I'm back from a line integrator that builds complete electronics assembly lines for factories. They want an inline selective conformal coating machine as one station: it takes a populated board, lacquers chosen areas, leaves connectors dry and passes the board on.

**Boards.** The rest of the line carries boards 50 to 460 mm wide and up to 460 mm long, left to right at 900 ±20 mm above the floor, with SMEMA signals. Ours must too. A board with its fixture weighs up to 4 kg. Parts stand up to 80 mm tall on either face. Only 5 mm along the two carried edges may stay uncoated.

**Coating.** One board may need a soft round spray, a wide stripe and a fine bead, without an operator. The bead must get in beside tall parts from any side. They ask for 700 mm/s between areas and ±0.05 mm repeatability. The lacquer is solvent-borne, comes by the gallon (3.8 L) and is fed at 4 bar. A leaking container must not wet the floor.

**Site.** There is 230 V single phase at 2.5 kW, air at 6 bar, and a 150 mm exhaust duct drawing 5 m³/min. Vapour must stay away from the switchgear.

**Space.** The closed machine gets 1,100 mm along the line and 1,750 mm of depth. The operator's station may stand 550 mm further out on the right, in front of a link conveyor. It holds their VESA 100 screen, and its keyboard shelf must take 100 N. The ceiling is at 2,400 mm. Short operators must reach an open cover's handle, so 2,000 mm at most. The floor allows 800 kg, and the machine is rolled into place.

**Business.** 200 a year, mid-priced. We are a sheet-metal and machining shop: no money for moulds or casting patterns, and no machine that takes a whole welded frame.

---

**What moves, and how far**

The first choice is whether the board or the coating head travels. Bringing both ends of a 460 mm board under fixed valves sweeps 920 mm, and about 996 mm once the valves sit side by side. In 1,100 mm that leaves 52 mm a side, less than a frame tube. So the board stands still and a gantry moves over it.

Three patterns mean three valves: cone spray, needle and flat fan. One valve with changeable tips would stop for every change. Each valve gets its own 50 mm air lift, so the idle two stay clear. The fan must turn to lay stripes both ways, and the needle must lean in from any side. So the head turns ±180°, and the two front valves tilt 35°.

The front two tips sit 38 mm either side of the head's axis and 53 mm ahead of it; the fan's sits 60 mm behind. With the head straight, X therefore needs 230 + 38 = 268 mm each way; I give it 270. Y needs 283 mm to the rear and 290 to the front. I take 300 and 350, the extra reaching the purge cups at the front.

**Straight rails on a crooked frame**

The frame is 60 x 60 x 5 mm tube with a 15 mm deck, welded and painted. It won't be true enough for rails, and we can't machine it whole. Rails bolted straight to it would follow its errors. Instead two separate risers carry them over the board tunnel. Each riser's pad is ground after welding, and the riser is levelled on jack screws, then bolted and dowelled. The left rail lies against three pins and the right is set parallel from it.

The bridge is an aluminium extrusion 140 mm high and 83 deep. Its two 8 mm flanges alone give 2 x 83 x 8 x 66² = 5.8 million mm⁴. With 150 N at mid-span over 830 mm it sags about 0.005 mm. Both rail seats are milled in one set-up.

For X and Y I compare ball screws with toothed belts. A belt is cheaper, but its stretch lies between the motor's encoder and the valve, so I take screws. At 700 mm/s a 10 mm lead needs 4,200 rpm; 750 W at 2.4 N m means a motor rated near 3,000. A 20 mm lead needs 2,100.

- **Y:** about 33 kg rides here, so 10 m/s² takes 330 N. The drive gives 679 N rated, and the rest covers screw, rotor and friction.
- **X:** about 15 kg needs 150 N; the 400 W motor gives 359.
- **Z:** about 10 kg weighs 100 N; 200 W on a 5 mm lead gives 724. It has a spring brake, because the screw would run back.
- **U:** 4 kg at 65 mm is 0.017 kg m², so 50 rad/s² takes 0.85 N m. A 100 W motor through 20:1 gives 5.

Y has one screw, on the left. A second motor would cost another drive and need synchronising. With the carriage at the far right, acceleration twists the bridge with (15 x 0.685 + 18 x 0.415) x 10 = 177 N m. Over blocks 108 mm apart that is 1.6 kN if the left rail takes it all. What that does to repeatability stays open: the blocks' give has to be worked out and measured, and a second screw added if it costs the ±0.05 mm.

**Eighteen hoses through a turning head**

Three lacquer hoses, fifteen air hoses and a signal cable reach the head. A rotary union with that many ways is costly, and half a turn each way doesn't need one. The bundle is 21 mm across, so it goes down a hollow shaft of 25 mm bore and simply twists. Slack loops below take up lift and tilt. Drag chains carry everything from the left rear corner to the carriage.

In each valve, 6 bar under a 16 mm piston gives 194 mm² x 0.6 = 116 N, against a 53 N spring that shuts the needle when air fails. The wetted metal parts are stainless. The needle is hardened and ground.

**Carrying boards by 5 mm**

Flat belts would collect lacquer, so I use stainless chains with long pins that reach 5 mm under each edge. Clamps and stops also stay inside that band. Board and chains weigh about 55 N; at a friction of 0.3 they need 16 N, and the stepper gives 1.4 N m / 22.9 mm = 61 N. The front rail is fixed. The rear one rides on two 16 mm shafts and is moved by two lead screws linked by a belt. Chains run on acetal strips.

**Vapour, spills and switchgear**

Air is drawn down past the board through two deck vents, along a plenum, up a rear duct and out at the roof. Through the duct's 392 x 42 mm opening, 5 m³/min moves at 5 m/s. The vent collars stand 8 mm above the spill pan's rim, so spilled lacquer stays in the pan. A sealed partition separates the tanks in front from the electrics behind, where a filter fan blows in clean air. A flow switch, the hood switch and the stop button all open the safety relay. Solvent vapour can ignite, and the motors, solenoids and lamps here aren't explosion-protected: its dilution by the 5 m³/min has to be worked out from the lacquer's data sheet, and the devices chosen to suit. An arm can reach the gantry through the tunnel's open ends, 600 x 286 mm, so they need guards.

The tanks stand in a bund that holds 5.2 L around them. That covers the gallon, but not the gallon and the 2 L of solvent together.

**Skin, hood and making it**

At 200 a year, laser-cutting and folding suit the covers, sawn tube the frame, and milling or turning the fitted pieces. Only simple extrusions need dies. Oversize holes and shims absorb the frame's errors.

The hood swings 58° on two gas springs. Shut, I estimate 76 N m of weight against 61 from the springs, so the handle needs about 15 / 0.63 = 24 N. Open, the springs win, 92 to 69. Should one lose its gas, the other's 46 can't hold the hood, so that need is missed. One spring needs a locking sleeve that carries the missing 69 - 46 = 23 N m, which is 23 / 0.153 = 150 N along the spring; its seat on the rod, its release by hand and its room beside the hinge have to be worked out.

Assembly starts with frame, tanks and electrics, then conveyor, risers, bridge, carriage and bench-built head, and last the hoses and skin. For service, the front door opens on the tanks and a rear panel on the electrics. A dowel returns each cleaned valve to its taught place.

**Check against the brief**

- **Boards:** 50 to 460 mm wide and 460 long, met; 4 kg, met (16 N of 61); 5 mm edges, met, as the stops reach 4.5. Fixtures pass only with edges under 5.5 mm thick, which the buyer must confirm. The SMEMA sockets have four pins; the standard's have 14, so they must be changed.
- **Transport height:** met. It is 900 mm and goes 20 either way on the feet. The castors are 60 mm high under plates that lie at 85, so at the lowest setting they stay 85 - 60 - 20 = 5 mm off the floor; with 56 mm wheels they would touch after 9. Their 40 mm wheels roll worse over sills.
- **Tall parts:** met for passage, with 130 mm above the board and 100 below. While coating, idle tips stand only about 45 mm above the working one, and under 30 when it leans, so programs must steer round taller parts. Missed for a needle leaning in beside an 80 mm part: its lift needs at least 50 + 80 - 28 = 102 mm of stroke, and the column must grow 52 mm upward, into the 90 or so free above the head's motor, or the longer lift's end drops from 56 to 4 mm above the leaning tip. That also brings the tip down to the board but may add play; with Z up, the lowered needle clears the board by only 130 - 102 = 28 mm, so it must be lowered and tilted away from tall parts.
- **Three patterns:** met over the whole area with the head straight.
- **Access from any side:** partly missed. At the worst head angle a tip stops 25 mm short of one end in X. Leaning, the needle also gets no closer than about 3 mm above the board. X must travel 230 + 66 = 296 mm each way; its rails, screw and beam grow by 2 x 26 = 52 mm, and the risers and cabinet must widen as much, out of the 144 mm left along the line.
- **Speed:** met, 800 mm/s at 2,400 rpm; the Y screw would whirl near 4,000.
- **Repeatability:** to be tested. The tips hang well below the rails, which magnifies play.
- **Lacquer at 4 bar:** sealing to be tested. **Leak:** met for one gallon.
- **Power:** motors and 24 V supply total 1,930 W, leaving 570 for losses; to be measured.
- **Air and exhaust:** everything is fed from the 6 bar supply and the collar takes 150 mm duct, met. Vapour separation is to be tested.
- **Size:** 956 mm along the line, 956 + 52 = 1,008 of 1,100 with the longer X, and 1,578 of 1,750 deep over latch key and isolator, met. The station reaches 474 of 550 mm out, met; swung to the front it stands 315 mm ahead of the cabinet, so it must be parked at the side to keep within the depth. The open hood rises to about 2,145 of 2,400 mm and its handle to 1,825 of 2,000, met.
- **Mass:** about 700 kg estimated, but the wider cabinet may add 700 x 52 / 956 = 38. 738 of 800 is too close for an estimate, so it has to be summed part by part. It rolls on four 250 kg castors.
- **Screen and shelf:** VESA 100, met. 100 N at the farthest corner, with 10 kg of console, makes 70 N m: 11 MPa in the arm and about 70 in the bracket at its upper screw. The corner lies 181 mm beyond the shelf's supports, which makes about 40 in the 4 mm plate under it. S235 yields at 235: met.
- **Price:** not costed.

**Open points**

Not yet in the model that follows:

- **Holding up release:** the hood's lock, the needle's stroke with the taller column, X's reach with the wider cabinet, ignition protection, tunnel guards and 14-pin sockets.

design.py (build123d, millimetres) builds the pieces and their assembly, and ends with product, the parts list, where each made piece names the folder of its shop programs. Its other words: bodies: what moves as one, the first standing still; joins: how the copies of a body hold; joints: a tree, each at 0 in the pose drawn; stops: copies that meet at the end of a range; loops: pins that close a linkage; couples: gears, screws, belts and cables; springs: their two ends; cables: drawn only; order: each copy with the way it comes from, and how far; show: about six seconds of the product at work; carries: the load of its use; yearly: how many are made in a year; spec: the ratings, loads, sizes and flows of such a product; drives: what moves each axis; tools: tool points with their payload. Part 1 of 7:

FILE: design.py
"""Inline selective conformal coating machine: an X-Y-Z-U gantry with three valves over a pin-chain conveyor."""

import math
from functools import cache
from itertools import pairwise
from types import SimpleNamespace as Sizes

from build123d import *


def about(size, middle=0):
    return middle - size / 2, middle + size / 2


def middle(span):
    return (span[0] + span[1]) / 2


def length(span):
    return span[1] - span[0]


# ---- Cabinet
WIDTH, DEPTH, HEIGHT = 956, 1512, 1640
SHEET, SEAM, BEARING_FIT, LEAD_IN = 1.5, 1, 0.008, 0.5
SKIN_X, SKIN_Y = WIDTH / 2 - SHEET, DEPTH / 2
TUBE, TUBE_WALL, TUBE_R = 60, 5, 8  # frame tube
ROOF_TUBE, LAMP_TUBE, LIGHT_WALL, LIGHT_R = 40, 30, 4, 6
FRAME_X, FRAME_Y, BASE_Z, DECK_Z, DECK_T = 460, 735, 100, 760, 15
POST_X, POST_Y, INNER_X, INNER_Y = FRAME_X - TUBE / 2, FRAME_Y - TUBE / 2, FRAME_X - TUBE, FRAME_Y - TUBE
FLOOR_Z, FLOOR_T, FRAME_TOP = BASE_Z + TUBE, 3, HEIGHT - SHEET - ROOF_TUBE
BASE_RING, MID_RING, TOP_RING = BASE_Z + TUBE / 2, DECK_Z - DECK_T - TUBE / 2, FRAME_TOP - TUBE / 2
PARTITION_Y, PARTITION_T, MID_POST_Y, DECK_TUBE_Y, LAMP_Y = 400, 2.5, 380, -300, -630
FOOT_X, FOOT_Y, FOOT_D, FOOT_H, FOOT_PLATE_T, CASTOR_X, CASTOR_D = 414, 690, 82, 38, 15, 295, 40
KICK_Z, KICK_INSET = 130, 3
PANEL_Y, PANEL_LIP, PANEL_BOTTOM, PANEL_TOP, PANEL_DEPTH = 688, 34, 163, 1632, SKIN_X - FRAME_X
OPEN_FRONT, OPEN_BACK, OPEN_BOTTOM, OPEN_TOP = -280, 320, 764, 1050
OPEN_Y = (OPEN_FRONT + OPEN_BACK) / 2
LOWER_PANEL, MID_PANEL, UPPER_PANEL = (PANEL_BOTTOM, OPEN_BOTTOM), (OPEN_BOTTOM + SEAM, OPEN_TOP + SHEET - SEAM), (OPEN_TOP + SHEET, PANEL_TOP)
MID_FRONT, MID_BACK = (-PANEL_Y, OPEN_FRONT - SHEET), (OPEN_BACK + SHEET, PANEL_Y)
BLANK_W, BLANK_H, BLANK_Z, BLANK_LAP = OPEN_BACK - OPEN_FRONT, 358, 377, 20
TRIM_X, TRIM_Y, TRIM_BEVEL, TRIM_WALL, TRIM_GROOVE, TRIM_CAP_T, TRIM_SLOT = 420, 690, 17.5, 2.5, 12, 2, (14, 28)
TRIM_SCREW_Z = (215, 710, sum(MID_PANEL) / 2 - 77, sum(MID_PANEL) / 2 + 77, 1100, 1580)
LIP_PLAY, PANEL_PLAY, SHIM_T = 6.5, 1.5, 2  # oversize holes and shims take up the welded frame's errors
FRONT_X, FRONT_DEPTH = 417, SKIN_Y - FRAME_Y
REAR_LOWER, REAR_UPPER, REAR_LIP, PORT_PANEL = (163, 683), (747, 1535), 30, (285, FRONT_X)
REAR_COVER = (-FRONT_X, PORT_PANEL[0] - SEAM)
ROOF_X, COLLAR_Y, COLLAR_D, COLLAR_H, COLLAR_FLANGE = 415, 40, 150, 30, 190  # the collar takes 150 mm duct
TOWER, TOWER_H, TOWER_D = (364, 672), 250, 56
HINGE_X, HINGE_Y, HINGE_Z, HINGE_L, HINGE_SCREW = 268, -147, HEIGHT + 9, 56, 13
HOOD_BOTTOM, HOOD_BROW, HOOD_TOP_Y, HOOD_LAP, HOOD_ARM_X, HOOD_ARM_T, HOOD_OPEN = 938, 1607, -690, 30, 395, 6, 58  # open, the handle stands at 1825
WINDOW_X, WINDOW_Z, PANE_T, PANE_LAP, HANDLE_Z = 380, (995, 1562), 5, 10, 968
HOOD_BAR, HANGER_T, KEEPER_T, BRACKET_T = (30, 6), 8, 4, 2
PANE_TAPE_T = 1.1  # elastic acrylic foam tape bonds the pane, and lets it grow with heat
# The gas springs give 61 N m against the shut hood's 76, and 92 against the open hood's 69: it stays at either end.
STRUT_X, STRUT_FOOT, STRUT_HEAD, STRUT_TUBE, STRUT_RESERVE = 382, (-285, 1580), (-590, 1600), 250, 10
SWITCH_Z, ACTUATOR = FRAME_TOP + 20, (18, 18, 3.5)  # middle of the two switches beside the roof
STRIP_Z, RECESS_LEFT, RECESS_TOP, RECESS_RIGHT, RECESS_SLOPE = (DECK_Z, 935), -398, 920, (142, 278), 10
STOP_X, STOP_DISC, BUTTON_X, BUTTON_PITCH, SOCKET_X, BUTTON_HOLE = -238, 95, -170, 74, 116, 22.3  # 22 mm controls
KEYS_UP, KEYS_H, KEYS_SCREW_X = 58, 100, (-368, -174, 4)
DOOR_X, DOOR_Z, DOOR_DEPTH, DOOR_PIVOT, LUG_T, DOOR_PIN, DOOR_OPEN = 416, (165, 757), 15, (-406, -747), 6, 4, 100
STAY_FOOT, STAY_HEAD, STAY_Z, STAY_TUBE, STUD_REACH = (60, -720), (-257, -742), 186.5, 270, 10  # a telescopic stay ends the door's swing
LATCH_X, LATCH_Z, LATCH_W, LATCH_H, CAM_Z = 353, 398, 38, 145, FRAME_Y - SKIN_Y - TUBE_R - 4
CONSOLE_PIVOT, CONSOLE_Z, CONSOLE_T, CONSOLE_ANGLE, CONSOLE_REACH, CONSOLE_SWING = (524, -POST_Y), (930, 1145), 6, 45, 280, (-75, 5)
ARM, ARM_TOP, SPINE_T, MAST, MAST_WALL, MAST_TOP = 40, 996, 30, 25, 2, 1390
CONDUIT_D, CONDUIT_Y, CONDUIT_Z, CONDUIT_REACH, CONSOLE_GROMMET, TUBE_GROMMET, MAST_GROMMET = 16, -620, 655, 183, 25, 14, 18
ARM_L, OUTRIGGER_AT, OUTRIGGER_L, WASHER_T = CONSOLE_REACH - SPINE_T / 2 + 28, 238, 165, 2  # under the tray
MAST_X, MAST_Y = (v + CONSOLE_REACH * f(math.radians(CONSOLE_ANGLE)) for v, f in zip(CONSOLE_PIVOT, (math.cos, math.sin)))
TRAY_W, TRAY_D, TRAY_Z, TRAY_T, TRAY_BACK, TRAY_LIP, SPREADER_T = 320, 310, 1010, 2, 36, 12, 4
BOSS_H = TRAY_Z - TRAY_T - SPREADER_T - ARM_TOP
MONITOR_W, MONITOR_H, MONITOR_T, MONITOR_Z, SCREEN, VESA, VESA_T = 335, 298, 38, 1327, (299, 260), 100, 3  # VESA 100

# ---- Travel, and the pose
BOARD_Z, COATED, FRONT_EDGE, BOARD_W, WIDTHS = 900, 460, -230, 180, (50, 460)
X_TRAVEL, Y_TRAVEL, Z_TRAVEL, U_TRAVEL, LIFT, TILT, NEEDLE_LIFT = (-270, 270), (-350, 300), 100, 180, 50, 35, 0.75
HEAD_X, HEAD_Y, Z_DOWN = 60, -130, 50
# Beyond each end of the working travel a limit switch trips, and further on stands the buffer.
# Braked from full speed at the motor's peak torque, 2 ms after its switch, Y stops in 14, X in 12 and Z in 3.
TRIP, OVERTRAVEL = {"Y": 2, "X": 2, "Z": 1, "width": 1}, {"Y": 18, "X": 15, "Z": 5, "width": 2}

# ---- Gantry
RISER_X, RISER_TOP, RISER_BACK, RISER_FOOT_T, PAD_W, PAD_T, PAD_FRONT = 415, 1118, 670, 12, 70, 11.6, -363
RISER_POSTS = (OPEN_FRONT - SHEET - TUBE / 2, OPEN_BACK + SHEET + TUBE / 2, RISER_BACK - TUBE / 2 - 10)
RISER_FRONT, Y_RAIL_Z = RISER_POSTS[0] - TUBE / 2, RISER_TOP + PAD_T
JACK_SCREW_Y, JACK_SCREWS, DATUM_PITCH, DATUM_PROUD = (RISER_FRONT - 62, RISER_POSTS[2] - 92), 36, 390, 3.5
Y_RAIL = Sizes(w=20, h=17.5, long=880, holes=15, pitch=60, bolt=5, seat=9, block=(44, 77.5), top=30, under=4.6, taps=(32, 36), tap=5)  # HGR20, HGH20CA
X_RAIL = Sizes(w=15, h=15, long=760, holes=13, pitch=60, bolt=4, seat=9.7, block=(34, 61.4), top=28, under=4.3, taps=(26, 26), tap=4)  # HGR15, HGH15CA
Z_RAIL = Sizes(w=12, h=8, long=230, holes=9, pitch=25, bolt=3, seat=3.5, block=(27, 45.4), top=13, under=3, taps=(20, 20), tap=3)  # MGN12H
SERVO_750 = Sizes(side=80, spigot=70, circle=90, bolt=6, flange=8, shaft=19, out=35, long=135)
SERVO_400 = Sizes(side=60, spigot=50, circle=70, bolt=5, flange=7, shaft=14, out=30, long=90)
SERVO_200 = Sizes(side=60, spigot=50, circle=70, bolt=5, flange=7, shaft=14, out=30, long=120)
SERVO_100 = Sizes(side=40, spigot=30, circle=46, bolt=4, flange=5, shaft=8, out=25, long=85)
STEPPER = Sizes(side=57, spigot=38.1, circle=47.14 * math.sqrt(2), bolt=4, flange=5, shaft=8, out=21, long=80)  # NEMA 23
END_ROOM, NUT_FLANGE, FLOAT_L, LOCK_L = 10, 10, 20, 8
HUB, SLIT, PINCH, STEPPER_COUPLING = 10, 1.2, {44: "M4x16", 34: "M3x12", 26: "M3x8"}, (26, 30)  # clamping hubs: the screw for each diameter
FOOT_L, FOOT_T, FOOT_SOLE, FOOT_IN, Y_BLOCKS, FOOT_AHEAD = 180, 15, 40, 165, 108, 55
Y_DRIVE = Sizes(d=20, lead=20, journal=15, far=15, stub=12, stub_l=20, span=length(Y_TRAVEL) + FOOT_L + 2 * (OVERTRAVEL["Y"] + END_ROOM + 5), motor=SERVO_750,  # SFS2020, BK15, BF15
                wide=70, h=28, high=48, thick=27, pitch=54, rows=15, bolt=6, seat=29, base=42, upright=20, coupling=(44, 42),
                nut=(36, 58, 44, 55), circle=47, nut_bolt=6, house=(56, 45, 25), house_bolt=5, house_rows=(3, 15))
X_DRIVE = Sizes(d=16, lead=20, journal=12, far=10, stub=10, stub_l=15, span=length(X_TRAVEL) + 57 + 2 * (OVERTRAVEL["X"] + END_ROOM), motor=SERVO_400,  # SFS1620, BK12, BF12
                wide=60, h=25, high=43, thick=25, pitch=46, rows=13, bolt=5, seat=25, base=8, upright=16, coupling=(34, 34),
                nut=(28, 48, 40, 57), circle=38, nut_bolt=5, house=(48, 40, 33), house_bolt=5, house_rows=(-14, 14))
Z_DRIVE = Sizes(d=12, lead=5, journal=10, far=8, stub=8, stub_l=15, span=Z_TRAVEL + 40 + 2 * (OVERTRAVEL["Z"] + END_ROOM), motor=SERVO_200,  # SFU1205, BK10, BF10
                wide=60, h=22, high=39, thick=25, pitch=46, rows=13, bolt=5, seat=22, base=10, upright=16, coupling=(34, 34),
                nut=(24, 40, 30, 40), circle=32, nut_bolt=4, house=(44, 30, 20), house_bolt=4, house_rows=(0, 9.5))
BEAM_L, BEAM_H, BEAM_BOX, BEAM_D, BEAM_CHANNEL, BEAM_WALL, BEAM_THIN, X_RAILS, X_BLOCKS, X_SUPPORT = 770, 140, 45, 83, 68, 8, 5, 100, 108, 285
BEAM_SCREWS, BEAM_PITCH, BEAM_SCREW_X = 4, 35, 318  # in each of two rows at either end
CARRIAGE_W, CARRIAGE_Z, CARRIAGE_T, Z_SUPPORT = 170, (-70, 205), 15, 120
Z_RAILS, Z_RAIL_MID, Z_BAR_W, Z_BAR_H, Z_BAR_SCREWS = 88, 50, 20, 39, (-12.5, 87.5, 137.5)
SLIDE_W, SLIDE_H, SLIDE_T, SLIDE_BOTTOM, Z_BLOCKS, U_AHEAD = 125, 150, 12, 10, (55, 125), 90
U_W, U_H, U_NOSE, U_FLOOR, U_BEARING, U_COVER_T, U_COVER_SCREWS = 58, 50, 32, 4, (35, 47, 7), 3, 42  # bearings 6807
U_BORE, U_SPIGOT, U_FLANGE, U_FLANGE_T, U_CIRCLE, U_STUB, U_FLATS, U_THREAD, U_TOP = 25, 32, 56, 8, 46, 32, 31, (U_H + 0.5, 60), 80  # the head's hoses run through the shaft
U_TEETH, TOOTH_PITCH, U_CENTRES, U_BELT_W, U_PULLEY_W, U_RATIO = (36, 18), 5, 50.5, 15, 19, 10  # HTD 5M belt of 48 teeth; 20 : 1 with the reducer
SHELF_Z, SHELF_T, SHELF_EYE, SHELF_POSTS, SHELF_PLAY = 83, 8, 30, ((-20, 39), (20, 39), (0, 66)), 1.5
REDUCER_L, REDUCER_SPIGOT, REDUCER_CIRCLE, REDUCER_SHAFT, COVER_X = 75, 26, 34, 10, (-40, 80)
BEAM_Z = Y_RAIL_Z + Y_RAIL.top + FOOT_T + BEAM_H / 2
U_FROM_BEAM = BEAM_D + X_RAIL.top + CARRIAGE_T + Z_BAR_H + Z_RAIL.top + U_AHEAD
SWITCH, SWITCH_EYE, SWITCH_GAP, FLAG_W = (12, 28, 7), 8, 1.5, 24
CHAIN_W, CHAIN_H, CHAIN_R, TRAY_FLOOR, CHAIN_TRAY_Y = 44, 26, 50, 1335, (-215, 670)  # drag chains
BUNDLE_X, EYE_Y, EYE_D, GUIDE_Z, CLIP_D, CLIP_Z, CLIP_TAB = -86.5, 47, 36, 120, 26, 170, 20  # the hoses hang in a loop from the carriage's clip to the slide's eye

# ---- Head and valves; a valve's z runs up from its tip
HEAD_T, COLUMN_W, COLUMN_Y, COLUMN_H, VALVE_X, TIP, PIVOT = 10, 112, (10, 20), 138, 38, -206, 100  # tilted, a tip comes down to 3 above the board
COLUMN_NOTCH, COLUMN_DOWELS, NEEDLE_RAISE = (30, 34), 53, 24  # the needle valve stands higher, for its longer tip
LIFT_W, LIFT_L, LIFT_T, LIFT_Z, LIFT_TAPS, TILT_L, TILT_T, TILT_TAPS = 36, 100, 21, -98, (29, 70), 66, 23, (26, 54)
SADDLE_W, SADDLE_H, SADDLE_AXIS, SADDLE_TAPS, CLAMP_TAPS, CLAMP_GAP, CLAMP_TOP = 44, 14, 19, 18, 35, 1, 36
VALVE_D, VALVE_BODY, VALVE_BORE, PISTON_Z, FLUID_Z, AIR_Z, PORT_FACE, NEEDLE_D, CAP_CIRCLE = 26, (71, 127), 16, (119, 124), 88, 112.5, 12.2, 3, 21
SEAL_D, WEEP_Z, SPRING = 6, 110, Sizes(wire=1.4, outer=10, coils=5, free=19)  # it shuts the needle with 53 N, against 3 N of pressure and up to 30 N of seal drag
TUBE_END, GLAND, TUBE_RING, COVER_RING = 10, (6.6, 8.2, 1.6), (6.5, 1), (13.5, 1.5)  # M8 x 1 ends; the O-ring in each relief is squeezed by a fifth
NOSE_D, NOSE_HOLE, SEAL_PLAY = 6.2, 2.5, 0.3  # the extension tube's nose keeps the lower needle seal in its pocket
PISTON_RING = (13.3, 1.5)  # a 13 x 1.5 ring on its groove, squeezed by a tenth
TUBE_FLATS, HEAD_FLATS, TIP_NUT_FLATS, NOZZLE_FLATS_L, PRELOADER_HEAD = 8, 12, 13, 7, 4
NOZZLE_H, NOZZLE_D, NOZZLE_PILOT, NOZZLE_COLLAR, SEAT_Z, ORIFICE, WAY_D = 42, 14, 17, (17, 3), 6, 1, 4.5
AIR_CAP_D, AIR_CAP_H, AIR_CAP_BORE, AIR_CAP_PORT, AIR_CAP_THREAD, AIR_CAP_FACE, ANNULUS, CAP_NUT_Z, CAP_NUT_FLATS = 24, 27, 14.04, 11.5, (20, 27), 0.5, 3.4, (19.5, 33), 22  # M20 x 1
HORN_Z, HORN_ROOT, JET_D, JET_AT, JET_L = -3, 2.2, 1.6, 1, 4.4  # the jets leave the horns' 45 degree faces, and meet 3.7 before the tip
LUER, LUER_Z, HUB_Z, TIP_THREAD, TIP_NUT_H, CANNULA, NEEDLE_TIP = (4, 0.06), (-3, 4.5), (-16, 3.5), (15, 25), 25, (0.8, 0.5), -29  # Luer cone ISO 80369-7; needle 21 G
SPRING_TOP, CAP_D, CAP_TOP, COVER_RING_Z, COVER_BORE, PRELOADER_THREAD, VALVE_TOP = 138, 16, 155, 136, 16.06, (141, 153), 166

# ---- Conveyor. On a rail, y is the height above the board and z the distance out from its edge
RAIL_L, RAIL_PLATE, RAIL_TOP, RAIL_DROP, RAIL_LEG, LIP_T = 910, (14, 24), 4, -100, (236, 378), 3
SHAFT_Z, GUIDE_X, WIDTH_SCREW_X, HEX_X, HEX, GUIDE_D, BUSH_L, WIDTH_LEAD = 790, 255, 300, -350, 12, 16, 37, 4
END_SEAT, SPROCKET_SEAT = 27.99, 31.99  # M7 seats for bearings 6001 and 6804
WIDTH_ENDS = (WIDTHS[0] - OVERTRAVEL["width"], WIDTHS[1] + OVERTRAVEL["width"])
SLEEVE_D, SLEEVE_L = 20, WIDTH_ENDS[0] + 2 * RAIL_PLATE[0]  # sleeves on the guide shafts stop the rear rail at its narrowest
WIDTH_SWITCH_X, WIDTH_FLAG_X, WIDTH_FLAG_Z = 390, 362, 782
END_X, END_T, END_H, END_BOLTS, REAR_END_Y, SPACER_L = (231, 396), 15, 60, (239, 388), 300, 45
LINK, LINK_H, LINK_W, PIN_D, PIN_OUT, TOOTH_W, DRIVE_TEETH, IDLER_TEETH, IDLER_X = 9.525, 9, (0.25, 11.25), 3.6, 5, 4.3, 15, 11, 433  # ANSI 35 chain
DRIVE_R, IDLER_R = (LINK / 2 / math.sin(math.pi / teeth) for teeth in (DRIVE_TEETH, IDLER_TEETH))
IDLER_Y = -PIN_D / 2 - IDLER_R
TAKE_UP_X, TAKE_UP_SLOT = -308.7, (-330, -303)  # the third idler, with a new chain of 206 links; its slot takes up 1% of wear
WHEELS = [(-IDLER_X, IDLER_Y, IDLER_R), (IDLER_X, IDLER_Y, IDLER_R), (TAKE_UP_X, IDLER_Y - 2 * IDLER_R, -IDLER_R), (HEX_X, SHAFT_Z - BOARD_Z, DRIVE_R)]
ENTRY_X, ENTRY_T, ENTRY_FLARE, ENTRY_SCREW_X, ENTRY_SCREW_Z = (450, 476), 5, (6, 3.5), 466, (8, 17)
STRIP_L, STRIP_H, STRIP_RIB, PULLEY_D, PULLEY_Y, BELT_W, BELT_T = 820, 12, 1.9, 37, 318, 9, 3
STRIP_SCREWS, STRIP_PITCH = 9, 90  # they carry each wear strip, with chain, board and clamp
ROLLER, ROLLER_Y, ROLLER_UP, ROLLER_SLOT = (16, 11), PULLEY_Y + 0.4, 19.5, (9, 21)  # the belt's tensioner, a KR16 cam follower
ROLLER_THREAD, ROLLER_SPACER_L = (8, 16), 8  # a KR16's stud is threaded on its outer half only, so its nut stands on a spacer
GUARD_BACK, GUARD_LOW, GUARD_EAR = 50, 6 - END_H, WIDTH_SCREW_X - 24
BOARD_L, BOARD_T, BOARD_X, EDGE_BAND, SENSOR_X, SENSOR_Y, SENSOR_W, SENSOR_LEAN = 250, 1.6, -150, 5, (-400, 208, 400), 28, 32, 45
CLAMP_L, CLAMP_JACKS, CLAMP_TOP_Y, CLAMP_LIP, JACK_STROKE = COATED - 4, 340, 13, 7.5, 5  # clamps and stops come down to 0.5 above the pins, inside the edge band
CLAMP_ON = CLAMP_TOP_Y - CLAMP_LIP - BOARD_T
JACK_W, JACK_L, JACK_T, JACK_PLATE, JACK_BOLTS, JACK_TAPS = 34, 42, 17, 6, 22, 12
PAN_W, PAN_Y, PAN_H, VENT_X, VENT_Y, VENT_SLOTS, VENT_PITCH, VENT_L = 466, (-235, 290), 12, 155, -65, 10, 11, 105
VENT, VENT_WALL, VENT_R, VENT_Z, FILTER_H, GRILLE, GRILLE_H = 120, 2, 4, (-8, 20), 20, 128, 9  # the vents' collars stand above the pan's rim
PLENUM_W, PLENUM_Y, PLENUM_H, PLENUM_LIP, DUCT_W, DUCT_Y, ROOF_DUCT_W, ROOF_DUCT_Y, GASKET_T, GASKET_GAP = 470, (-135, 672), 45, 22, 400, (615, 665), 450, (-62, 690), 6, 4
DUCT_H = FRAME_TOP + 1 - GASKET_GAP - DECK_Z - 2 * SHEET
PARK_X, PARK_U, CUP_STAND_W, CUP_STAND_Y, CUP_STAND_H, CUP_D, CUP_BORE, CUP_H = -130, 90, 190, about(148, Y_TRAVEL[0]), 135, 55, 48, 30  # a cup takes an air cap with its elbow
CABLE_HOLE, HOSE_HOLE, FRONT_HOLE, PARTITION_HOLE, GROMMET_D = (-325, 650), (-295, 362), (-60, -600), (-345, 640), 70

# ---- Electrics, air and fluid. On the partition, x runs to the left as seen from the front
PARTITION_SCREW_Z, DIN_Z, DIN_L, IO_BOARD, IO_HOLES, IO_T, STANDOFF = (250, 600), 405, 700, (160, 100), (150, 90), 1.6, 12
IO_PLUGS = {"supply": (-58, 40), "outputs": (10, 40), "host": (0, 0), "inputs": (-30, -40), "line": (45, -40)}
UNITS = {  # width, height, depth, places
    "Servo drive": (55, 160, 150, [(x, 560) for x in (240, 165, 90, 15)]),
    "Stepper drive": (34, 118, 76, [(x, 560) for x in (-70, -125)]),
    "Mains filter": (60, 110, 45, [(-320, 560)]),
    "Industrial PC": (250, 130, 190, [(-220, 270)]),
}
DIN_UNITS = {"Breaker": (36, 82, 70, (-300,)), "Control breaker": (36, 82, 70, (-262,)), "Contactor": (45, 78, 88, (-219, -172)), "DC contactor": (45, 78, 88, (-125,)),
             "Safety relay": (23, 100, 114, (-89,)), "Power supply": (63, 110, 113, (-44,)), "Terminal block": (240, 50, 45, (140,))}
AIR_PANEL, AIR_PANEL_W, AIR_PANEL_H, AIR_PANEL_T = (215, -520), 320, 400, 2.5
AIR_UNITS = {"Air set": (170, 130, 60, [(-60, 110)]), "Regulator": (45, 70, 50, [(x, 300) for x in (-100, 0, 100)]), "Conveyor manifold": (60, 70, 45, [(100, 110)]),
             "Dump valve": (30, 38, 40, [(-135, 212)])}
TANK, TANK_D, TANK_H, SCALE, SOLVENT, SOLVENT_D, SOLVENT_H = (-230, -510), 180, 260, (240, 45), (-30, -400), 120, 220
BUND_X, BUND_Y, BUND_H = (-370, 40), (-660, -160), 40  # round the scale and the tanks, the bund holds 5 L
BAY_SEAL = (20, PANEL_DEPTH - SHEET + 0.4)  # a strip 20 thick, drawn as the side panel squeezes it, by a quarter
FAN, FAN_SCREWS, REAR_PORTS = (-150, -185), 105, {"Isolator": [(200, 20)], "Line socket": [(90, -20), (30, -20)], "Air inlet": [(-70, -20)], "Mains gland": [(-150, 20)]}
SELECTOR = (30, 26, 40)

# Screws on the gantry, head, conveyor, hinges and pivots are set with medium thread locker.
# ---- Screw threads: pitch, clearance hole, cap head's diameter, key; button head's diameter, key
METRIC = {2.5: (0.45, 2.9, 4.5, 2, 4.7, 1.5), 3: (0.5, 3.4, 5.5, 2.5, 5.7, 2), 4: (0.7, 4.5, 7, 3, 7.6, 2.5), 5: (0.8, 5.5, 8.5, 4, 9.5, 3),
          6: (1, 6.6, 10, 5, 10.5, 4), 8: (1.25, 9, 13, 6, 14, 5), 10: (1.5, 11, 16, 8, 17.5, 6)}
FASTENER_KINDS = {"ISO4762": "Cap screw", "ISO7380": "Button screw", "ISO4026": "Set screw", "ISO4032": "Nut", "ISO4035": "Thin nut", "ISO2338": "Dowel",
                  "STUD": "Clinch stud", "CLINCH": "Clinch nut", "TAPPING": "Tapping screw"}
DOWELS = {4: (10, 3.98, 4.02), 8: (16, 7.98, 8.02)}  # length; the hole that it is pressed into, and the one that it slides in
NUTS = {"ISO4032 M4": (4, 7, 3.2), "ISO4035 M4": (4, 7, 2), "ISO4032 M6": (6, 10, 5.2)}
CLINCH_NUTS = {"CLINCH M3": (3, 4.2, 6.3, 1.5), "CLINCH M4": (4, 5.4, 7.9, 2), "CLINCH M5": (5, 6.4, 8.7, 2)}  # thread, shank, body, height

# Turns that lay a piece's z along a way; on the four walls its y stays upright.
UP, DOWN, HALF = Rot(0, 0, 0), Rot(180, 0, 0), Rot(0, 0, 180)
FRONT, RIGHT, BACK, LEFT = (Rot(0, 0, a) * Rot(90, 0, 0) for a in (0, 90, 180, 270))
CUT, BOTH = Mode.SUBTRACT, (-1, 1)
PLACES, SCREWS, FASTENERS, FIRST_COPY = {}, {}, {}, {}


def grid(across, along, z=0):
    """Four places at the corners of a rectangle."""
    return [Pos(i * across / 2, j * along / 2, z) for i in BOTH for j in BOTH]


def ring(diameter, count, start=45, z=0):
    return [Rot(0, 0, start + 360 * k / count) * Pos(diameter / 2, 0, z) for k in range(count)]


def row(count, pitch, middle=0):
    return [middle + (k - (count - 1) / 2) * pitch for k in range(count)]


def pinch_places(outer, long):
    """The screws across the slits of a coupling's two hubs."""
    return [Pos(0.36 * outer, 0.1 * outer, z) * Rot(-90, 0, 0) for z in (HUB / 2, long - HUB / 2)]


def limits(axis, travel, eye):
    """The middles of an axis's three switches: limit, home, limit. Their eyes lie so far beyond."""
    reach = FLAG_W / 2 + TRIP[axis]
    return [at - eye for at in (travel[0] - reach, travel[0] - reach + SWITCH[1] + 8, travel[1] + reach)]


def each(outer, inner):
    return [a * b for a in outer for b in inner]


def home(name):
    return PLACES[name][0]


def fastener_name(size):
    kind, sizes = size.split()
    return f"{FASTENER_KINDS[kind]} {sizes}"


def screws(name, size, places):
    """A set of like screws or nuts; each place is where the head bears, z pointing out of the work."""
    stock = FASTENERS.setdefault(size, [])
    SCREWS[name], PLACES[name], FIRST_COPY[name] = size, places, len(stock) + 1
    stock += places


def dowels(name, places, d=4):
    """Each place lies on the joint face, z pointing out of the piece that the dowel is pressed into."""
    screws(name, f"ISO2338 {d}x{DOWELS[d][0]}", [place * Pos(0, 0, -DOWELS[d][0] / 2) for place in places])


def thread_of(name):
    d, long = SCREWS[name].split()[1].lstrip("M").split("x")
    return float(d), float(long)


def clinched(name, grip):
    """Self-clinching nuts for a set of screws, in the far face of a sheet that lies so far under their heads."""
    screws(name.replace("screw", "nut"), f"CLINCH M{thread_of(name)[0]:g}", [place * Pos(0, 0, -grip) * DOWN for place in PLACES[name]])


# ---- Where the cabinet's pieces stand. Tubes run along their z; panels face along their z.
SIDES = (Pos(-FRAME_X, 0, 0) * LEFT, Pos(FRAME_X, 0, 0) * RIGHT)
FLIP = Rot(0, 180, 0)
HOOD = Pos(0, HINGE_Y, HINGE_Z)
KEYS = Pos(0, -SKIN_Y + 2 * SHEET, DECK_Z) * Rot(-RECESS_SLOPE, 0, 0) * FRONT * Pos(0, KEYS_UP, SHEET)
RECESS_LEAN = math.degrees(math.atan2(length(RECESS_RIGHT), RECESS_TOP - DECK_Z))
SWIVEL = Pos(*CONSOLE_PIVOT, 0) * Rot(0, 0, CONSOLE_ANGLE)
STRUT_LENGTH = math.dist(STRUT_FOOT, STRUT_HEAD)
STRUT_RISE = math.degrees(math.atan2(STRUT_HEAD[1] - STRUT_FOOT[1], STRUT_FOOT[0] - STRUT_HEAD[0]))
STRUT_OPEN = (HOOD * Rot(-HOOD_OPEN, 0, 0) * Pos(0, STRUT_HEAD[0] - HINGE_Y, STRUT_HEAD[1] - HINGE_Z)).position
STRUT_STROKE = math.dist(STRUT_FOOT, (STRUT_OPEN.Y, STRUT_OPEN.Z)) - STRUT_LENGTH
STRUTS = [Pos(s * STRUT_X, *STRUT_FOOT) * Rot(90 - STRUT_RISE, 0, 0) * Rot(0, 0, 90 - 90 * s) for s in BOTH]
STAY_LENGTH, STAY_WAY = math.dist(STAY_FOOT, STAY_HEAD), Vector(STAY_HEAD) - Vector(STAY_FOOT)
STAY_OPEN = (Pos(DOOR_PIVOT) * Rot(0, 0, -DOOR_OPEN) * Pos(Vector(STAY_HEAD) - Vector(DOOR_PIVOT))).position
STAY_STROKE = (STAY_OPEN - Vector(STAY_FOOT)).length - STAY_LENGTH
STAY = Pos(*STAY_FOOT, STAY_Z) * Rot(0, 0, math.degrees(math.atan2(STAY_WAY.Y, STAY_WAY.X))) * Rot(0, 90, 0)
CORNERS = [Rot(0, 0, a) * Pos(POST_X, POST_Y, 0) for a in (0, 180)]  # back right, front left
CROSS_CORNERS = [Rot(0, 0, a) * Pos(-POST_X, POST_Y, 0) for a in (0, 180)]  # back left, front right
LUG_Z = (DOOR_Z[0] + SHEET + 1, DOOR_Z[1] - SHEET - LUG_T)  # the door hangs on the upper lug
PIVOT_ENDS = [Pos(*CONSOLE_PIVOT, CONSOLE_Z[0]) * DOWN, Pos(*CONSOLE_PIVOT, CONSOLE_Z[1])]
CONSOLE_SCREW_Z = TRIM_SCREW_Z[3:5]
CONSOLE_STOP = Rot(0, 0, CONSOLE_ANGLE + middle(CONSOLE_SWING)) * Pos(-(SPINE_T + METRIC[5][2]) / 2 / math.cos(math.radians(length(CONSOLE_SWING) / 2)), 0)
TRIM_MID = Pos(0, 0, (KICK_Z + HEIGHT - TRIM_CAP_T) / 2)
PLACES |= {
    "Post": [Pos(i * POST_X, j * POST_Y, BASE_Z) * Rot(0, 0, 90 - 90 * i) for i in (1, -1) for j in (1, -1)],
    "Base side tube": [Rot(0, 0, a) * Pos(POST_X, 0, BASE_RING) * BACK for a in (180, 0)],
    "Deck side tube": [Pos(s * POST_X, 0, MID_RING) * BACK for s in BOTH],
    "Left top tube": [Pos(-POST_X, 0, TOP_RING) * BACK],
    "Right top tube": [Pos(POST_X, 0, TOP_RING) * BACK],
    "Base front tube": [Pos(0, -POST_Y, BASE_RING) * RIGHT],
    "Base rear tube": [Pos(0, POST_Y, BASE_RING) * RIGHT],
    "Base cross tube": [Pos(0, 0, BASE_RING) * RIGHT],
    "Deck cross tube": [Pos(0, y, MID_RING) * RIGHT for y in (-POST_Y, DECK_TUBE_Y)],
    "Deck rear tube": [Pos(0, POST_Y, MID_RING) * RIGHT],
    "Top rear tube": [Pos(0, POST_Y, TOP_RING) * RIGHT],
    "Mid post": [Pos(s * POST_X, MID_POST_Y, FLOOR_Z) for s in BOTH],
    "Hinge tube": [Pos(0, HINGE_Y + SEAM + ROOF_TUBE / 2, FRAME_TOP + ROOF_TUBE / 2) * RIGHT],
    "Roof rear tube": [Pos(0, FRAME_Y - ROOF_TUBE / 2, FRAME_TOP + ROOF_TUBE / 2) * RIGHT],
    "Lamp tube": [Pos(0, LAMP_Y, TOP_RING - 7) * RIGHT],
    "Deck": [Pos(0, 0, DECK_Z - DECK_T)],
    "Foot plate": [Pos(i * FOOT_X, j * FOOT_Y, BASE_Z - FOOT_PLATE_T / 2) * Rot(0, 0, 90 - 90 * i) * Rot(90 - 90 * i * j, 0, 0) for i in (1, -1) for j in (1, -1)],
    "Levelling foot": [Pos(i * FOOT_X, j * FOOT_Y, 0) for i in BOTH for j in BOTH],
    "Castor": [Pos(i * CASTOR_X, j * FOOT_Y, BASE_Z - FOOT_PLATE_T) for i in BOTH for j in BOTH],
    "Door lug": [Pos(*DOOR_PIVOT, z) for z in LUG_Z],
    "Door pin": [Pos(*DOOR_PIVOT, LUG_Z[0] + LUG_T), Pos(*DOOR_PIVOT, LUG_Z[1]) * DOWN],
    "Latch keeper": [Pos(INNER_X, -FRAME_Y + TUBE_R + 4, LATCH_Z) * FRONT],
    "Strut hanger": [Pos(x, STRUT_FOOT[0], STRUT_FOOT[1]) * RIGHT for x in (-INNER_X, INNER_X - HANGER_T)],
    "Front floor": [Pos(0, -INNER_Y / 2 - TUBE / 4, FLOOR_Z)],
    "Rear floor": [Pos(0, INNER_Y / 2 + TUBE / 4, FLOOR_Z)],
    "Side kick strip": [Rot(0, 0, a) * Pos(SKIN_X - KICK_INSET, 0, FLOOR_Z) for a in (0, 180)],
    "Front kick strip": [Pos(0, -SKIN_Y + KICK_INSET, FLOOR_Z) * Rot(0, 0, -90)],
    "Left lower panel": [SIDES[0] * Pos(0, middle(LOWER_PANEL))],
    "Right lower panel": [SIDES[1] * Pos(0, middle(LOWER_PANEL))],
    "Upper panel": [side * Pos(0, middle(UPPER_PANEL)) for side in SIDES],
    "Front mid panel": [side * Pos(s * middle(MID_FRONT), middle(MID_PANEL)) * Rot(0, 0, 90 - 90 * s) for s, side in zip(BOTH, SIDES)],
    "Rear mid panel": [side * Pos(s * middle(MID_BACK), middle(MID_PANEL)) * Rot(0, 0, 90 + 90 * s) for s, side in zip(BOTH, SIDES)],
    "Blanking plate": [side * Pos(s * OPEN_Y, BLANK_Z, PANEL_DEPTH) for s, side in zip(BOTH, SIDES)],
    "Tunnel liner": [Pos(s * SKIN_X, OPEN_Y, OPEN_TOP) * Rot(0, 0, 90 - 90 * s) for s in BOTH],
    "Corner trim": [corner * TRIM_MID for corner in CORNERS],
    "Mirrored corner trim": [corner * TRIM_MID for corner in CROSS_CORNERS],
    "Trim cap": [*(c * Pos(0, 0, HEIGHT - TRIM_CAP_T / 2) for c in CORNERS), *(c * Pos(0, 0, HEIGHT - TRIM_CAP_T / 2) * FLIP for c in CROSS_CORNERS)],
    "Trim strip": [Pos(i * SKIN_X, j * (TRIM_Y + SKIN_Y - TRIM_BEVEL) / 2, (KICK_Z + HEIGHT) / 2) * (RIGHT if i > 0 else LEFT) for i, j in ((-1, -1), (-1, 1), (1, 1))],
    "Console strip": [Pos(SKIN_X, -(TRIM_Y + SKIN_Y - TRIM_BEVEL) / 2, (KICK_Z + HEIGHT) / 2) * RIGHT],
    "Rear lower panel": [Pos(middle(REAR_COVER), FRAME_Y, middle(REAR_LOWER)) * BACK * Rot(0, 0, 90)],
    "Port panel": [Pos(middle(PORT_PANEL), FRAME_Y, middle(REAR_LOWER)) * BACK * Rot(0, 0, 90)],
    "Rear upper panel": [Pos(0, FRAME_Y, middle(REAR_UPPER)) * BACK * Rot(0, 0, 90)],
    "Roof": [Pos(0, HINGE_Y, HEIGHT)],
    "Collar": [Pos(0, COLLAR_Y, HEIGHT - SHEET)],
    "Collar flange": [Pos(0, COLLAR_Y, HEIGHT - 2 * SHEET)],
    "Light tower": [Pos(*TOWER, HEIGHT)],
    "Tower lens": [Pos(*TOWER, HEIGHT)],
    "Tower nut": [Pos(*TOWER, HEIGHT - SHEET) * DOWN],
    "Hinge fixed leaf": [Pos(s * HINGE_X, HINGE_Y, HINGE_Z) for s in BOTH],
    "Hinge moving leaf": [Pos(s * HINGE_X, HINGE_Y, HINGE_Z) for s in BOTH],
    "Hood top": [Pos(0, HINGE_Y, HEIGHT)],
    "Hood front": [Pos(0, -SKIN_Y, HOOD_BOTTOM)],
    "Hood arm": [Pos(s * HOOD_ARM_X, -SKIN_Y, HOOD_BOTTOM) for s in BOTH],
    "Hood bar": [Pos(0, HINGE_Y - 2 - 15, HEIGHT - SHEET - 3) * RIGHT],
    "Hood pane": [Pos(0, -SKIN_Y + SHEET + PANE_TAPE_T + PANE_T, middle(WINDOW_Z)) * FRONT],
    "Pane tape": [Pos(0, -SKIN_Y + SHEET, middle(WINDOW_Z)) * BACK],
    "Hood handle": [Pos(0, -SKIN_Y, HANDLE_Z)],
    "Hood bumper": [Pos(s * (FRONT_X - 3), -FRAME_Y, HANDLE_Z) * BACK for s in BOTH],
    **dict.fromkeys(("Gas spring tube", "Gas spring rod"), [strut * Pos(0, 0, STRUT_LENGTH) * DOWN for strut in STRUTS]),  # rod downward, so that its seal stays oiled
    "Gas spring foot stud": [strut * Rot(0, -90, 0) for strut in STRUTS],
    "Gas spring head stud": [strut * Pos(0, 0, STRUT_LENGTH) * Rot(0, -90, 0) for strut in STRUTS],
    "Control fascia": [Pos(0, -SKIN_Y, DECK_Z)],
    "Control pan": [Pos(0, -SKIN_Y, DECK_Z)],
    "Left cheek": [Pos(RECESS_LEFT - SHEET, -SKIN_Y + SHEET, DECK_Z)],
    "Right cheek": [Pos(RECESS_RIGHT[1], -SKIN_Y + SHEET, DECK_Z) * Rot(0, -RECESS_LEAN, 0)],
    "Button plate": [KEYS],
    "Stop button": [KEYS * Pos(STOP_X, 0, 1)],
    "Stop disc": [KEYS * Pos(STOP_X, 0)],
    "Start button": [KEYS * Pos(BUTTON_X, 0)],
    "Push button": [KEYS * Pos(BUTTON_X + k * BUTTON_PITCH, 0) for k in (1, 2, 3)],
    "USB socket": [KEYS * Pos(SOCKET_X, 0, -SHEET)],
    "Door": [Pos(0, -SKIN_Y + DOOR_DEPTH, middle(DOOR_Z)) * FRONT],
    "Door bumper": [Pos(DOOR_X - 2, -FRAME_Y, z) * BACK for z in (DOOR_Z[0] + 60, DOOR_Z[1] - 60)],
    "Stay lug": [Pos(*STAY_HEAD, STAY_Z - STUD_REACH - LUG_T)],
    **dict.fromkeys(("Door stay tube", "Door stay rod"), [STAY * Pos(0, 0, STAY_LENGTH) * DOWN]),
    "Door stay foot stud": [Pos(*STAY_FOOT, STAY_Z)],
    "Door stay head stud": [Pos(*STAY_HEAD, STAY_Z)],
    **dict.fromkeys(("Latch body", "Latch spindle", "Latch cam"), [Pos(LATCH_X, -SKIN_Y, LATCH_Z) * FRONT]),
    "Console bracket": [Pos(WIDTH / 2, CONSOLE_PIVOT[1], middle(CONSOLE_Z))],
    "Console grommet": [Pos(SKIN_X, CONDUIT_Y, CONDUIT_Z) * RIGHT],
    "Arm grommet": [SWIVEL * Pos(CONDUIT_REACH, -ARM / 2, ARM_TOP - ARM / 2) * FRONT],
    "Console spine": [SWIVEL * Pos(0, 0, middle(CONSOLE_Z))],
    "Console pin": PIVOT_ENDS,
    "Console spring": PIVOT_ENDS,
    "Console washer": each(PIVOT_ENDS, [Pos(0, 0, -CONSOLE_T - WASHER_T)]),
    "Console spacer": [Pos(SKIN_X, -POST_Y, z) * LEFT for z in CONSOLE_SCREW_Z],
    "Console arm": [SWIVEL * Pos(SPINE_T / 2, 0, ARM_TOP - ARM / 2) * RIGHT],
    "Console outrigger": [SWIVEL * Pos(OUTRIGGER_AT, -ARM / 2, ARM_TOP - ARM / 2) * FRONT],
    "Console mast": [Pos(MAST_X, MAST_Y, ARM_TOP)],
    "Mast grommet": [Pos(MAST_X, MAST_Y, ARM_TOP - LIGHT_WALL) * DOWN],
    "Mast bush": [Pos(MAST_X, MAST_Y, MAST_TOP)],
    "Monitor plate": [Pos(MAST_X, MAST_Y - MAST / 2, MONITOR_Z) * FRONT],
    "Monitor": [Pos(MAST_X, MAST_Y - MAST / 2 - VESA_T, MONITOR_Z) * FRONT],
    "Monitor screen": [Pos(MAST_X, MAST_Y - MAST / 2 - VESA_T - MONITOR_T + 3, MONITOR_Z) * FRONT],
    "Keyboard tray": [Pos(MAST_X, MAST_Y + TRAY_BACK, TRAY_Z)],
    "Tray spreader": [Pos(MAST_X, MAST_Y + TRAY_BACK, TRAY_Z - TRAY_T)],
    "Tray boss": [SWIVEL * Pos(*xy, ARM_TOP) for xy in ((72, 0), (OUTRIGGER_AT, 0), (OUTRIGGER_AT, -OUTRIGGER_L))],
    "Keyboard": [Pos(MAST_X - 34, MAST_Y - 115, TRAY_Z)],
    "Mouse pad": [Pos(MAST_X + 116, MAST_Y - 108, TRAY_Z)],
    "Mouse": [Pos(MAST_X + 134, MAST_Y - 112, TRAY_Z + 2)],
    "Flow switch": [Pos(-POST_X - 6, 460, FRAME_TOP)],
    "Hood switch": [Pos(-POST_X - 3, -512, FRAME_TOP)],
    "Work lamp": [Pos(-215, LAMP_Y, TOP_RING - 7 - LAMP_TUBE / 2) * DOWN],
    "UV lamp": [Pos(-POST_X, -440, FRAME_TOP - TUBE) * Rot(0, 0, 90) * DOWN],
}
PLACES["Tube grommet"] = [home(name) * Pos(-INNER_X - home(name).position.X, 0, -TUBE / 2 - 8) * RIGHT for name in ("Flow switch", "Hood switch")]
PLACES["Arm plug"] = [home("Console arm") * Pos(0, 0, ARM_L), home("Console outrigger") * Pos(0, 0, OUTRIGGER_L)]
PLACES["Tap grommet"] = [Pos(-x, home("Flow switch").position.Y, SWITCH_Z) * LEFT for x in (ROOF_X, ROOF_DUCT_W / 2)]
PLACES["Hood actuator"] = [Pos(-ROOF_X, home("Hood switch").position.Y, SWITCH_Z) * LEFT]
BLANK_STUDS = each(PLACES["Blanking plate"], grid(BLANK_W - BLANK_LAP, BLANK_H - BLANK_LAP))
HOOD_STUDS = [Pos(x, HOOD_TOP_Y + HOOD_LAP / 2 + 2, HEIGHT) for x in row(3, 350)]
COLLAR_STUDS = each([Pos(0, COLLAR_Y, HEIGHT)], ring((COLLAR_D + COLLAR_FLANGE) / 2 + 2, 3, 90))
KEYS_RIGHT = [RECESS_RIGHT[1] - 16 - (KEYS_UP + v) * math.tan(math.radians(RECESS_LEAN)) for v in about(KEYS_H)]
screws("Trim screw", "ISO7380 M5x12", [Pos(i * (FRAME_X + SHEET + 3), j * POST_Y, z) * (RIGHT if i > 0 else LEFT)
                                       for i in BOTH for j in BOTH for z in TRIM_SCREW_Z if (i, j) != (1, -1) or z not in CONSOLE_SCREW_Z])
screws("Console bracket screw", "ISO4762 M5x30", [Pos(WIDTH / 2 + CONSOLE_T, -POST_Y, z) * RIGHT for z in CONSOLE_SCREW_Z])
screws("Console stop screw", "ISO4762 M5x6", [Pos(*CONSOLE_PIVOT, z - s * CONSOLE_T) * CONSOLE_STOP * way for s, z, way in zip(BOTH, CONSOLE_Z, (UP, DOWN))])
screws("Rear panel screw", "ISO7380 M5x8", [Pos(x, FRAME_Y + SHEET, z + s * 17) * BACK for s in BOTH for span, across in (
    (REAR_LOWER, row(3, 300, middle(REAR_COVER))), (REAR_LOWER, row(2, 70, middle(PORT_PANEL))), (REAR_UPPER, row(3, 350))) for z in [span[s > 0]] for x in across])
screws("Roof screw", "ISO7380 M4x8", [Pos(x, FRAME_Y + SHEET, FRAME_TOP + ROOF_TUBE / 2) * BACK for x in row(3, 350)])
screws("Floor screw", "ISO7380 M5x10", [Pos(x, s * y, FLOOR_Z + FLOOR_T) for x in row(2, 700) for s in BOTH for y in (14, INNER_Y + 16)])
screws("Side kick screw", "ISO7380 M4x8", [Pos(s * (POST_X + 12), y, FLOOR_Z + SHEET) for s in BOTH for y in row(3, 560)])
screws("Front kick screw", "ISO7380 M4x8", [Pos(x, -POST_Y - 15, FLOOR_Z + SHEET) for x in row(3, 300)])
screws("Liner tapping screw", "TAPPING 3.5x9.5", [Pos(s * (FRAME_X + 6), y, z) * way for s in BOTH for y, way in ((OPEN_FRONT, BACK), (OPEN_BACK, FRONT))
                                                  for z in about(215, middle(MID_PANEL))])
screws("Blanking stud", "STUD M4x10", [stud * Pos(0, 0, SHEET) * DOWN for stud in BLANK_STUDS])
screws("Blanking nut", "ISO4032 M4", [stud * Pos(0, 0, -SHEET) * DOWN for stud in BLANK_STUDS])
screws("Hood stud", "STUD M4x10", [stud * DOWN for stud in HOOD_STUDS])
screws("Hood nut", "ISO4032 M4", [stud * Pos(0, 0, -2 * SHEET) * DOWN for stud in HOOD_STUDS])
screws("Collar stud", "STUD M4x10", [stud * DOWN for stud in COLLAR_STUDS])
screws("Collar nut", "ISO4032 M4", [stud * Pos(0, 0, -2 * SHEET) * DOWN for stud in COLLAR_STUDS])
screws("Fixed leaf screw", "ISO4762 M5x16", [Pos(s * HINGE_X + x, HINGE_Y + HINGE_SCREW, HEIGHT - SHEET - LIGHT_WALL) * DOWN for s in BOTH for x in about(HINGE_L - 20)])
screws("Moving leaf screw", "ISO4762 M5x16", [Pos(s * HINGE_X + x, HINGE_Y - HINGE_SCREW, HEIGHT - SHEET - 6) * DOWN for s in BOTH for x in about(HINGE_L - 20)])
screws("Handle screw", "ISO7380 M4x10", [Pos(x, -SKIN_Y + SHEET, HANDLE_Z) * BACK for x in row(3, 340)])
screws("Control pan screw", "ISO4762 M5x12", [Pos(x, -FRAME_Y + 16, DECK_Z + SHEET) for x in (-340, 220)])
screws("Button plate screw", "ISO7380 M3x6", [KEYS * Pos(x, s * (KEYS_H / 2 - 12)) for s, right in zip(BOTH, KEYS_RIGHT) for x in (*KEYS_SCREW_X, right - 8 * s - 22)])
clinched("Button plate screw", 2 * SHEET)
screws("USB screw", "ISO7380 M3x6", [KEYS * Pos(SOCKET_X, s * 14) for s in BOTH])
screws("Latch screw", "ISO7380 M4x8", [home("Latch body") * Pos(0, y, -SHEET) * DOWN for y in (30, LATCH_H - 35)])
screws("Cam screw", "ISO7380 M5x10", [home("Latch cam") * Pos(0, 0, CAM_Z - 4) * DOWN])
screws("Monitor screw", "ISO4762 M4x10", each([home("Monitor plate")], [p * DOWN for p in grid(VESA, VESA)]))
screws("Tray screw", "ISO7380 M6x12", each(PLACES["Tray boss"], [Pos(0, 0, TRAY_Z - ARM_TOP)]))
screws("Flow switch screw", "ISO4762 M4x12", [home("Flow switch") * Pos(0, y, 5) for y in about(52)])
screws("Hood switch screw", "ISO4762 M4x12", [home("Hood switch") * Pos(0, y, 5) for y in about(52)])
screws("Lamp screw", "ISO7380 M4x8", [home(lamp) * Pos(x, 0, 3) for lamp in ("Work lamp", "UV lamp") for x in about(350)])

# ---- Where the machine's pieces stand. A screw drive's z runs from its fixed support away from the motor, and its y up from its base.
BRIDGE = Pos(0, HEAD_Y + U_FROM_BEAM, BEAM_Z)
CARRIAGE = BRIDGE * Pos(HEAD_X, -BEAM_D - X_RAIL.top, 0)
SLIDE = CARRIAGE * Pos(0, -CARRIAGE_T - Z_BAR_H - Z_RAIL.top, SLIDE_BOTTOM - Z_DOWN)
U_AXIS = SLIDE * Pos(0, -U_AHEAD, 0)
HEAD = U_AXIS * Pos(0, 0, -U_FLOOR - U_FLANGE_T)
ALONG_X, ALONG_Z = DOWN * Rot(0, -90, 0), DOWN
FOOT_Y_NOW, FOOT_Y_RANGE = HEAD_Y + U_FROM_BEAM - FOOT_AHEAD, [y + U_FROM_BEAM - FOOT_AHEAD for y in Y_TRAVEL]
FEET = [Pos(s * RISER_X, FOOT_Y_NOW, Y_RAIL_Z + Y_RAIL.top) for s in BOTH]
Y_SUPPORT = FOOT_Y_RANGE[0] - FOOT_L / 2 - OVERTRAVEL["Y"] - END_ROOM - 5
Y_DRIVE.at = Pos(-RISER_X, Y_SUPPORT, Y_RAIL_Z + Y_DRIVE.base + Y_DRIVE.h) * BACK
X_DRIVE.at = BRIDGE * Pos(X_SUPPORT, -BEAM_BOX - X_DRIVE.base - X_DRIVE.h, 0) * ALONG_X

Z_DRIVE.at = CARRIAGE * Pos(0, -CARRIAGE_T - Z_DRIVE.base - Z_DRIVE.h, Z_SUPPORT) * ALONG_Z
Y_DRIVE.now = Y_DRIVE.at * Pos(0, 0, FOOT_Y_NOW - Y_SUPPORT - Y_DRIVE.nut[3] / 2 + 3)
X_DRIVE.now = X_DRIVE.at * Pos(0, 0, END_ROOM + OVERTRAVEL["X"] + X_TRAVEL[1] - HEAD_X) * HALF
Z_DRIVE.now = Z_DRIVE.at * Pos(0, 0, END_ROOM + OVERTRAVEL["Z"] + Z_DOWN) * HALF
DRIVES = {"Y": Y_DRIVE, "X": X_DRIVE, "Z": Z_DRIVE}
for axis, drive, sizes, plate in zip(DRIVES, DRIVES.values(), (("M6x80", "M6x50", "M6x20", "M6x20", "M5x20"), ("M5x40", "M5x16", "M5x16", "M5x20", "M5x20"),
                                                               ("M5x40", "M5x20", "M5x16", "M4x16", "M4x16")), (9, 9, 7)):
    drive.neck = -drive.thick - 2 - LOCK_L - 2
    drive.face = drive.neck - drive.stub_l - 3 - drive.motor.out
    far, motor, house = drive.at * Pos(0, 0, drive.span), drive.at * Pos(0, 0, drive.face) * Rot(0, 0, 90 * "YXZ".index(axis)), drive.now * Pos(0, 0, NUT_FLANGE + drive.house[1] / 2)
    PLACES |= {f"{axis} {name}": [place] for name, place in {
        "motor bracket": drive.at, "fixed support": drive.at, "fixed bearings": drive.at, "ball screw": drive.at, "lock nut": drive.at * Pos(0, 0, drive.neck + 2),
        "coupling": drive.at * Pos(0, 0, drive.neck - 1 - drive.coupling[1]), "motor": motor, "motor rotor": motor, "pedestal": far, "floating support": far,
        "floating bearing": far, "ball nut": drive.now, "nut housing": house}.items()}
    upward, across = Rot(-90, 0, 0), about(drive.pitch)
    screws(f"{axis} support screw", f"ISO4762 {sizes[0]}", [drive.at * Pos(x, drive.seat - drive.h, z) * upward for x in across
                                                            for z in (*about(drive.rows, -drive.thick / 2), drive.span + FLOAT_L / 2)])
    screws(f"{axis} bracket screw", f"ISO4762 {sizes[1]}", [drive.at * Pos(x, -drive.h, drive.face + drive.upright + 14) * upward for x in across])
    dowels(f"{axis} bracket dowel", [drive.at * Pos(0, -drive.h - drive.base, z) * upward for z in (drive.face + drive.upright + 14, -drive.thick / 2)])
    screws(f"{axis} motor screw", f"ISO4762 {sizes[2]}", [motor * place * DOWN for place in ring(drive.motor.circle, 4, z=-drive.motor.flange)])
    screws(f"{axis} coupling screw", f"ISO4762 {PINCH[drive.coupling[0]]}", each(PLACES[f"{axis} coupling"], pinch_places(*drive.coupling)))
    screws(f"{axis} nut screw", f"ISO4762 {sizes[3]}", [drive.now * place * DOWN for place in ring(drive.circle, 4)])
    screws(f"{axis} housing screw", f"ISO4762 {sizes[4]}", [house * Pos(x, -drive.house[2] - plate, z) * Rot(90, 0, 0) for x in about(drive.nut[0] + 8) for z in drive.house_rows])

LIFTS = [*(HEAD * Pos(s * VALVE_X, COLUMN_Y[0], LIFT_Z + up) * FRONT for s, up in zip(BOTH, (0, NEEDLE_RAISE))), HEAD * Pos(0, COLUMN_Y[1], LIFT_Z) * BACK]
TABLES = [lift * Pos(0, TIP + PIVOT - LIFT_Z, LIFT_T) for lift in LIFTS]
SADDLES = [TABLES[0] * Pos(0, 0, TILT_T), TABLES[1] * Pos(0, 0, TILT_T), TABLES[2]]
VALVES = [saddle * Pos(0, -PIVOT, SADDLE_AXIS) * Rot(-90, 0, 0) for saddle in SADDLES]  # cone spray, needle, fan
PISTON_TOP = PISTON_Z[1] + 5
Y_CHAIN = Pos(-POST_X + 2, middle(Y_TRAVEL) + U_FROM_BEAM - BEAM_BOX / 2, TRAY_FLOOR + SHEET) * Rot(0, 0, -90)
X_CHAIN = BRIDGE * Pos(0, -BEAM_BOX / 2, BEAM_H / 2)
Y_CHAIN_END, X_CHAIN_END = middle(Y_TRAVEL) - HEAD_Y, HEAD_X
CHAIN_RISE, Z_FLAG = 2 * CHAIN_R, 90
HOSE_GUIDE, HOSE_EYE = SLIDE * Pos(-SLIDE_W / 2, -SLIDE_T / 2, GUIDE_Z) * LEFT, Pos(U_AHEAD - SLIDE_T / 2 - EYE_Y, 0, -BUNDLE_X - SLIDE_W / 2) * FRONT
REDUCER, INPUT_PINCH = U_AXIS * Pos(U_CENTRES, 0, SHELF_Z + SHELF_T) * HALF, pinch_places(26, REDUCER_L - 12)[1]
U_PULLEYS = [U_AXIS * Pos(x, 0, U_THREAD[1]) for x in (0, U_CENTRES)]
U_PULLEY_D = [teeth * TOOTH_PITCH / math.pi - BELT_T for teeth in U_TEETH]  # under the belt
PULLEY_TAPS, PINION_TAP = [Pos(0, 0, U_PULLEY_W / 2) * way for way in (LEFT, RIGHT)], Pos(0, 0, U_PULLEY_W / 2) * RIGHT
PLACES |= {
    "Riser beam": [Pos(s * RISER_X, 0, RISER_TOP - TUBE / 2) * BACK for s in BOTH],
    "Riser front post": [Pos(s * RISER_X, RISER_POSTS[0], DECK_Z + RISER_FOOT_T) for s in BOTH],
    "Riser middle post": [Pos(s * RISER_X, RISER_POSTS[1], DECK_Z + RISER_FOOT_T) for s in BOTH],
    "Riser rear post": [Pos(s * RISER_X, RISER_POSTS[2], DECK_Z + RISER_FOOT_T) for s in BOTH],
    "Riser front foot": [Pos(s * RISER_X, RISER_POSTS[0], DECK_Z) for s in BOTH],
    "Riser rear foot": [Pos(s * RISER_X, RISER_POSTS[1], DECK_Z) for s in BOTH],
    "Left rail pad": [Pos(-RISER_X, 0, RISER_TOP)],
    "Right rail pad": [Pos(RISER_X, 0, RISER_TOP)],
    "Y rail": [Pos(s * RISER_X, middle(FOOT_Y_RANGE), Y_RAIL_Z) * BACK for s in BOTH],
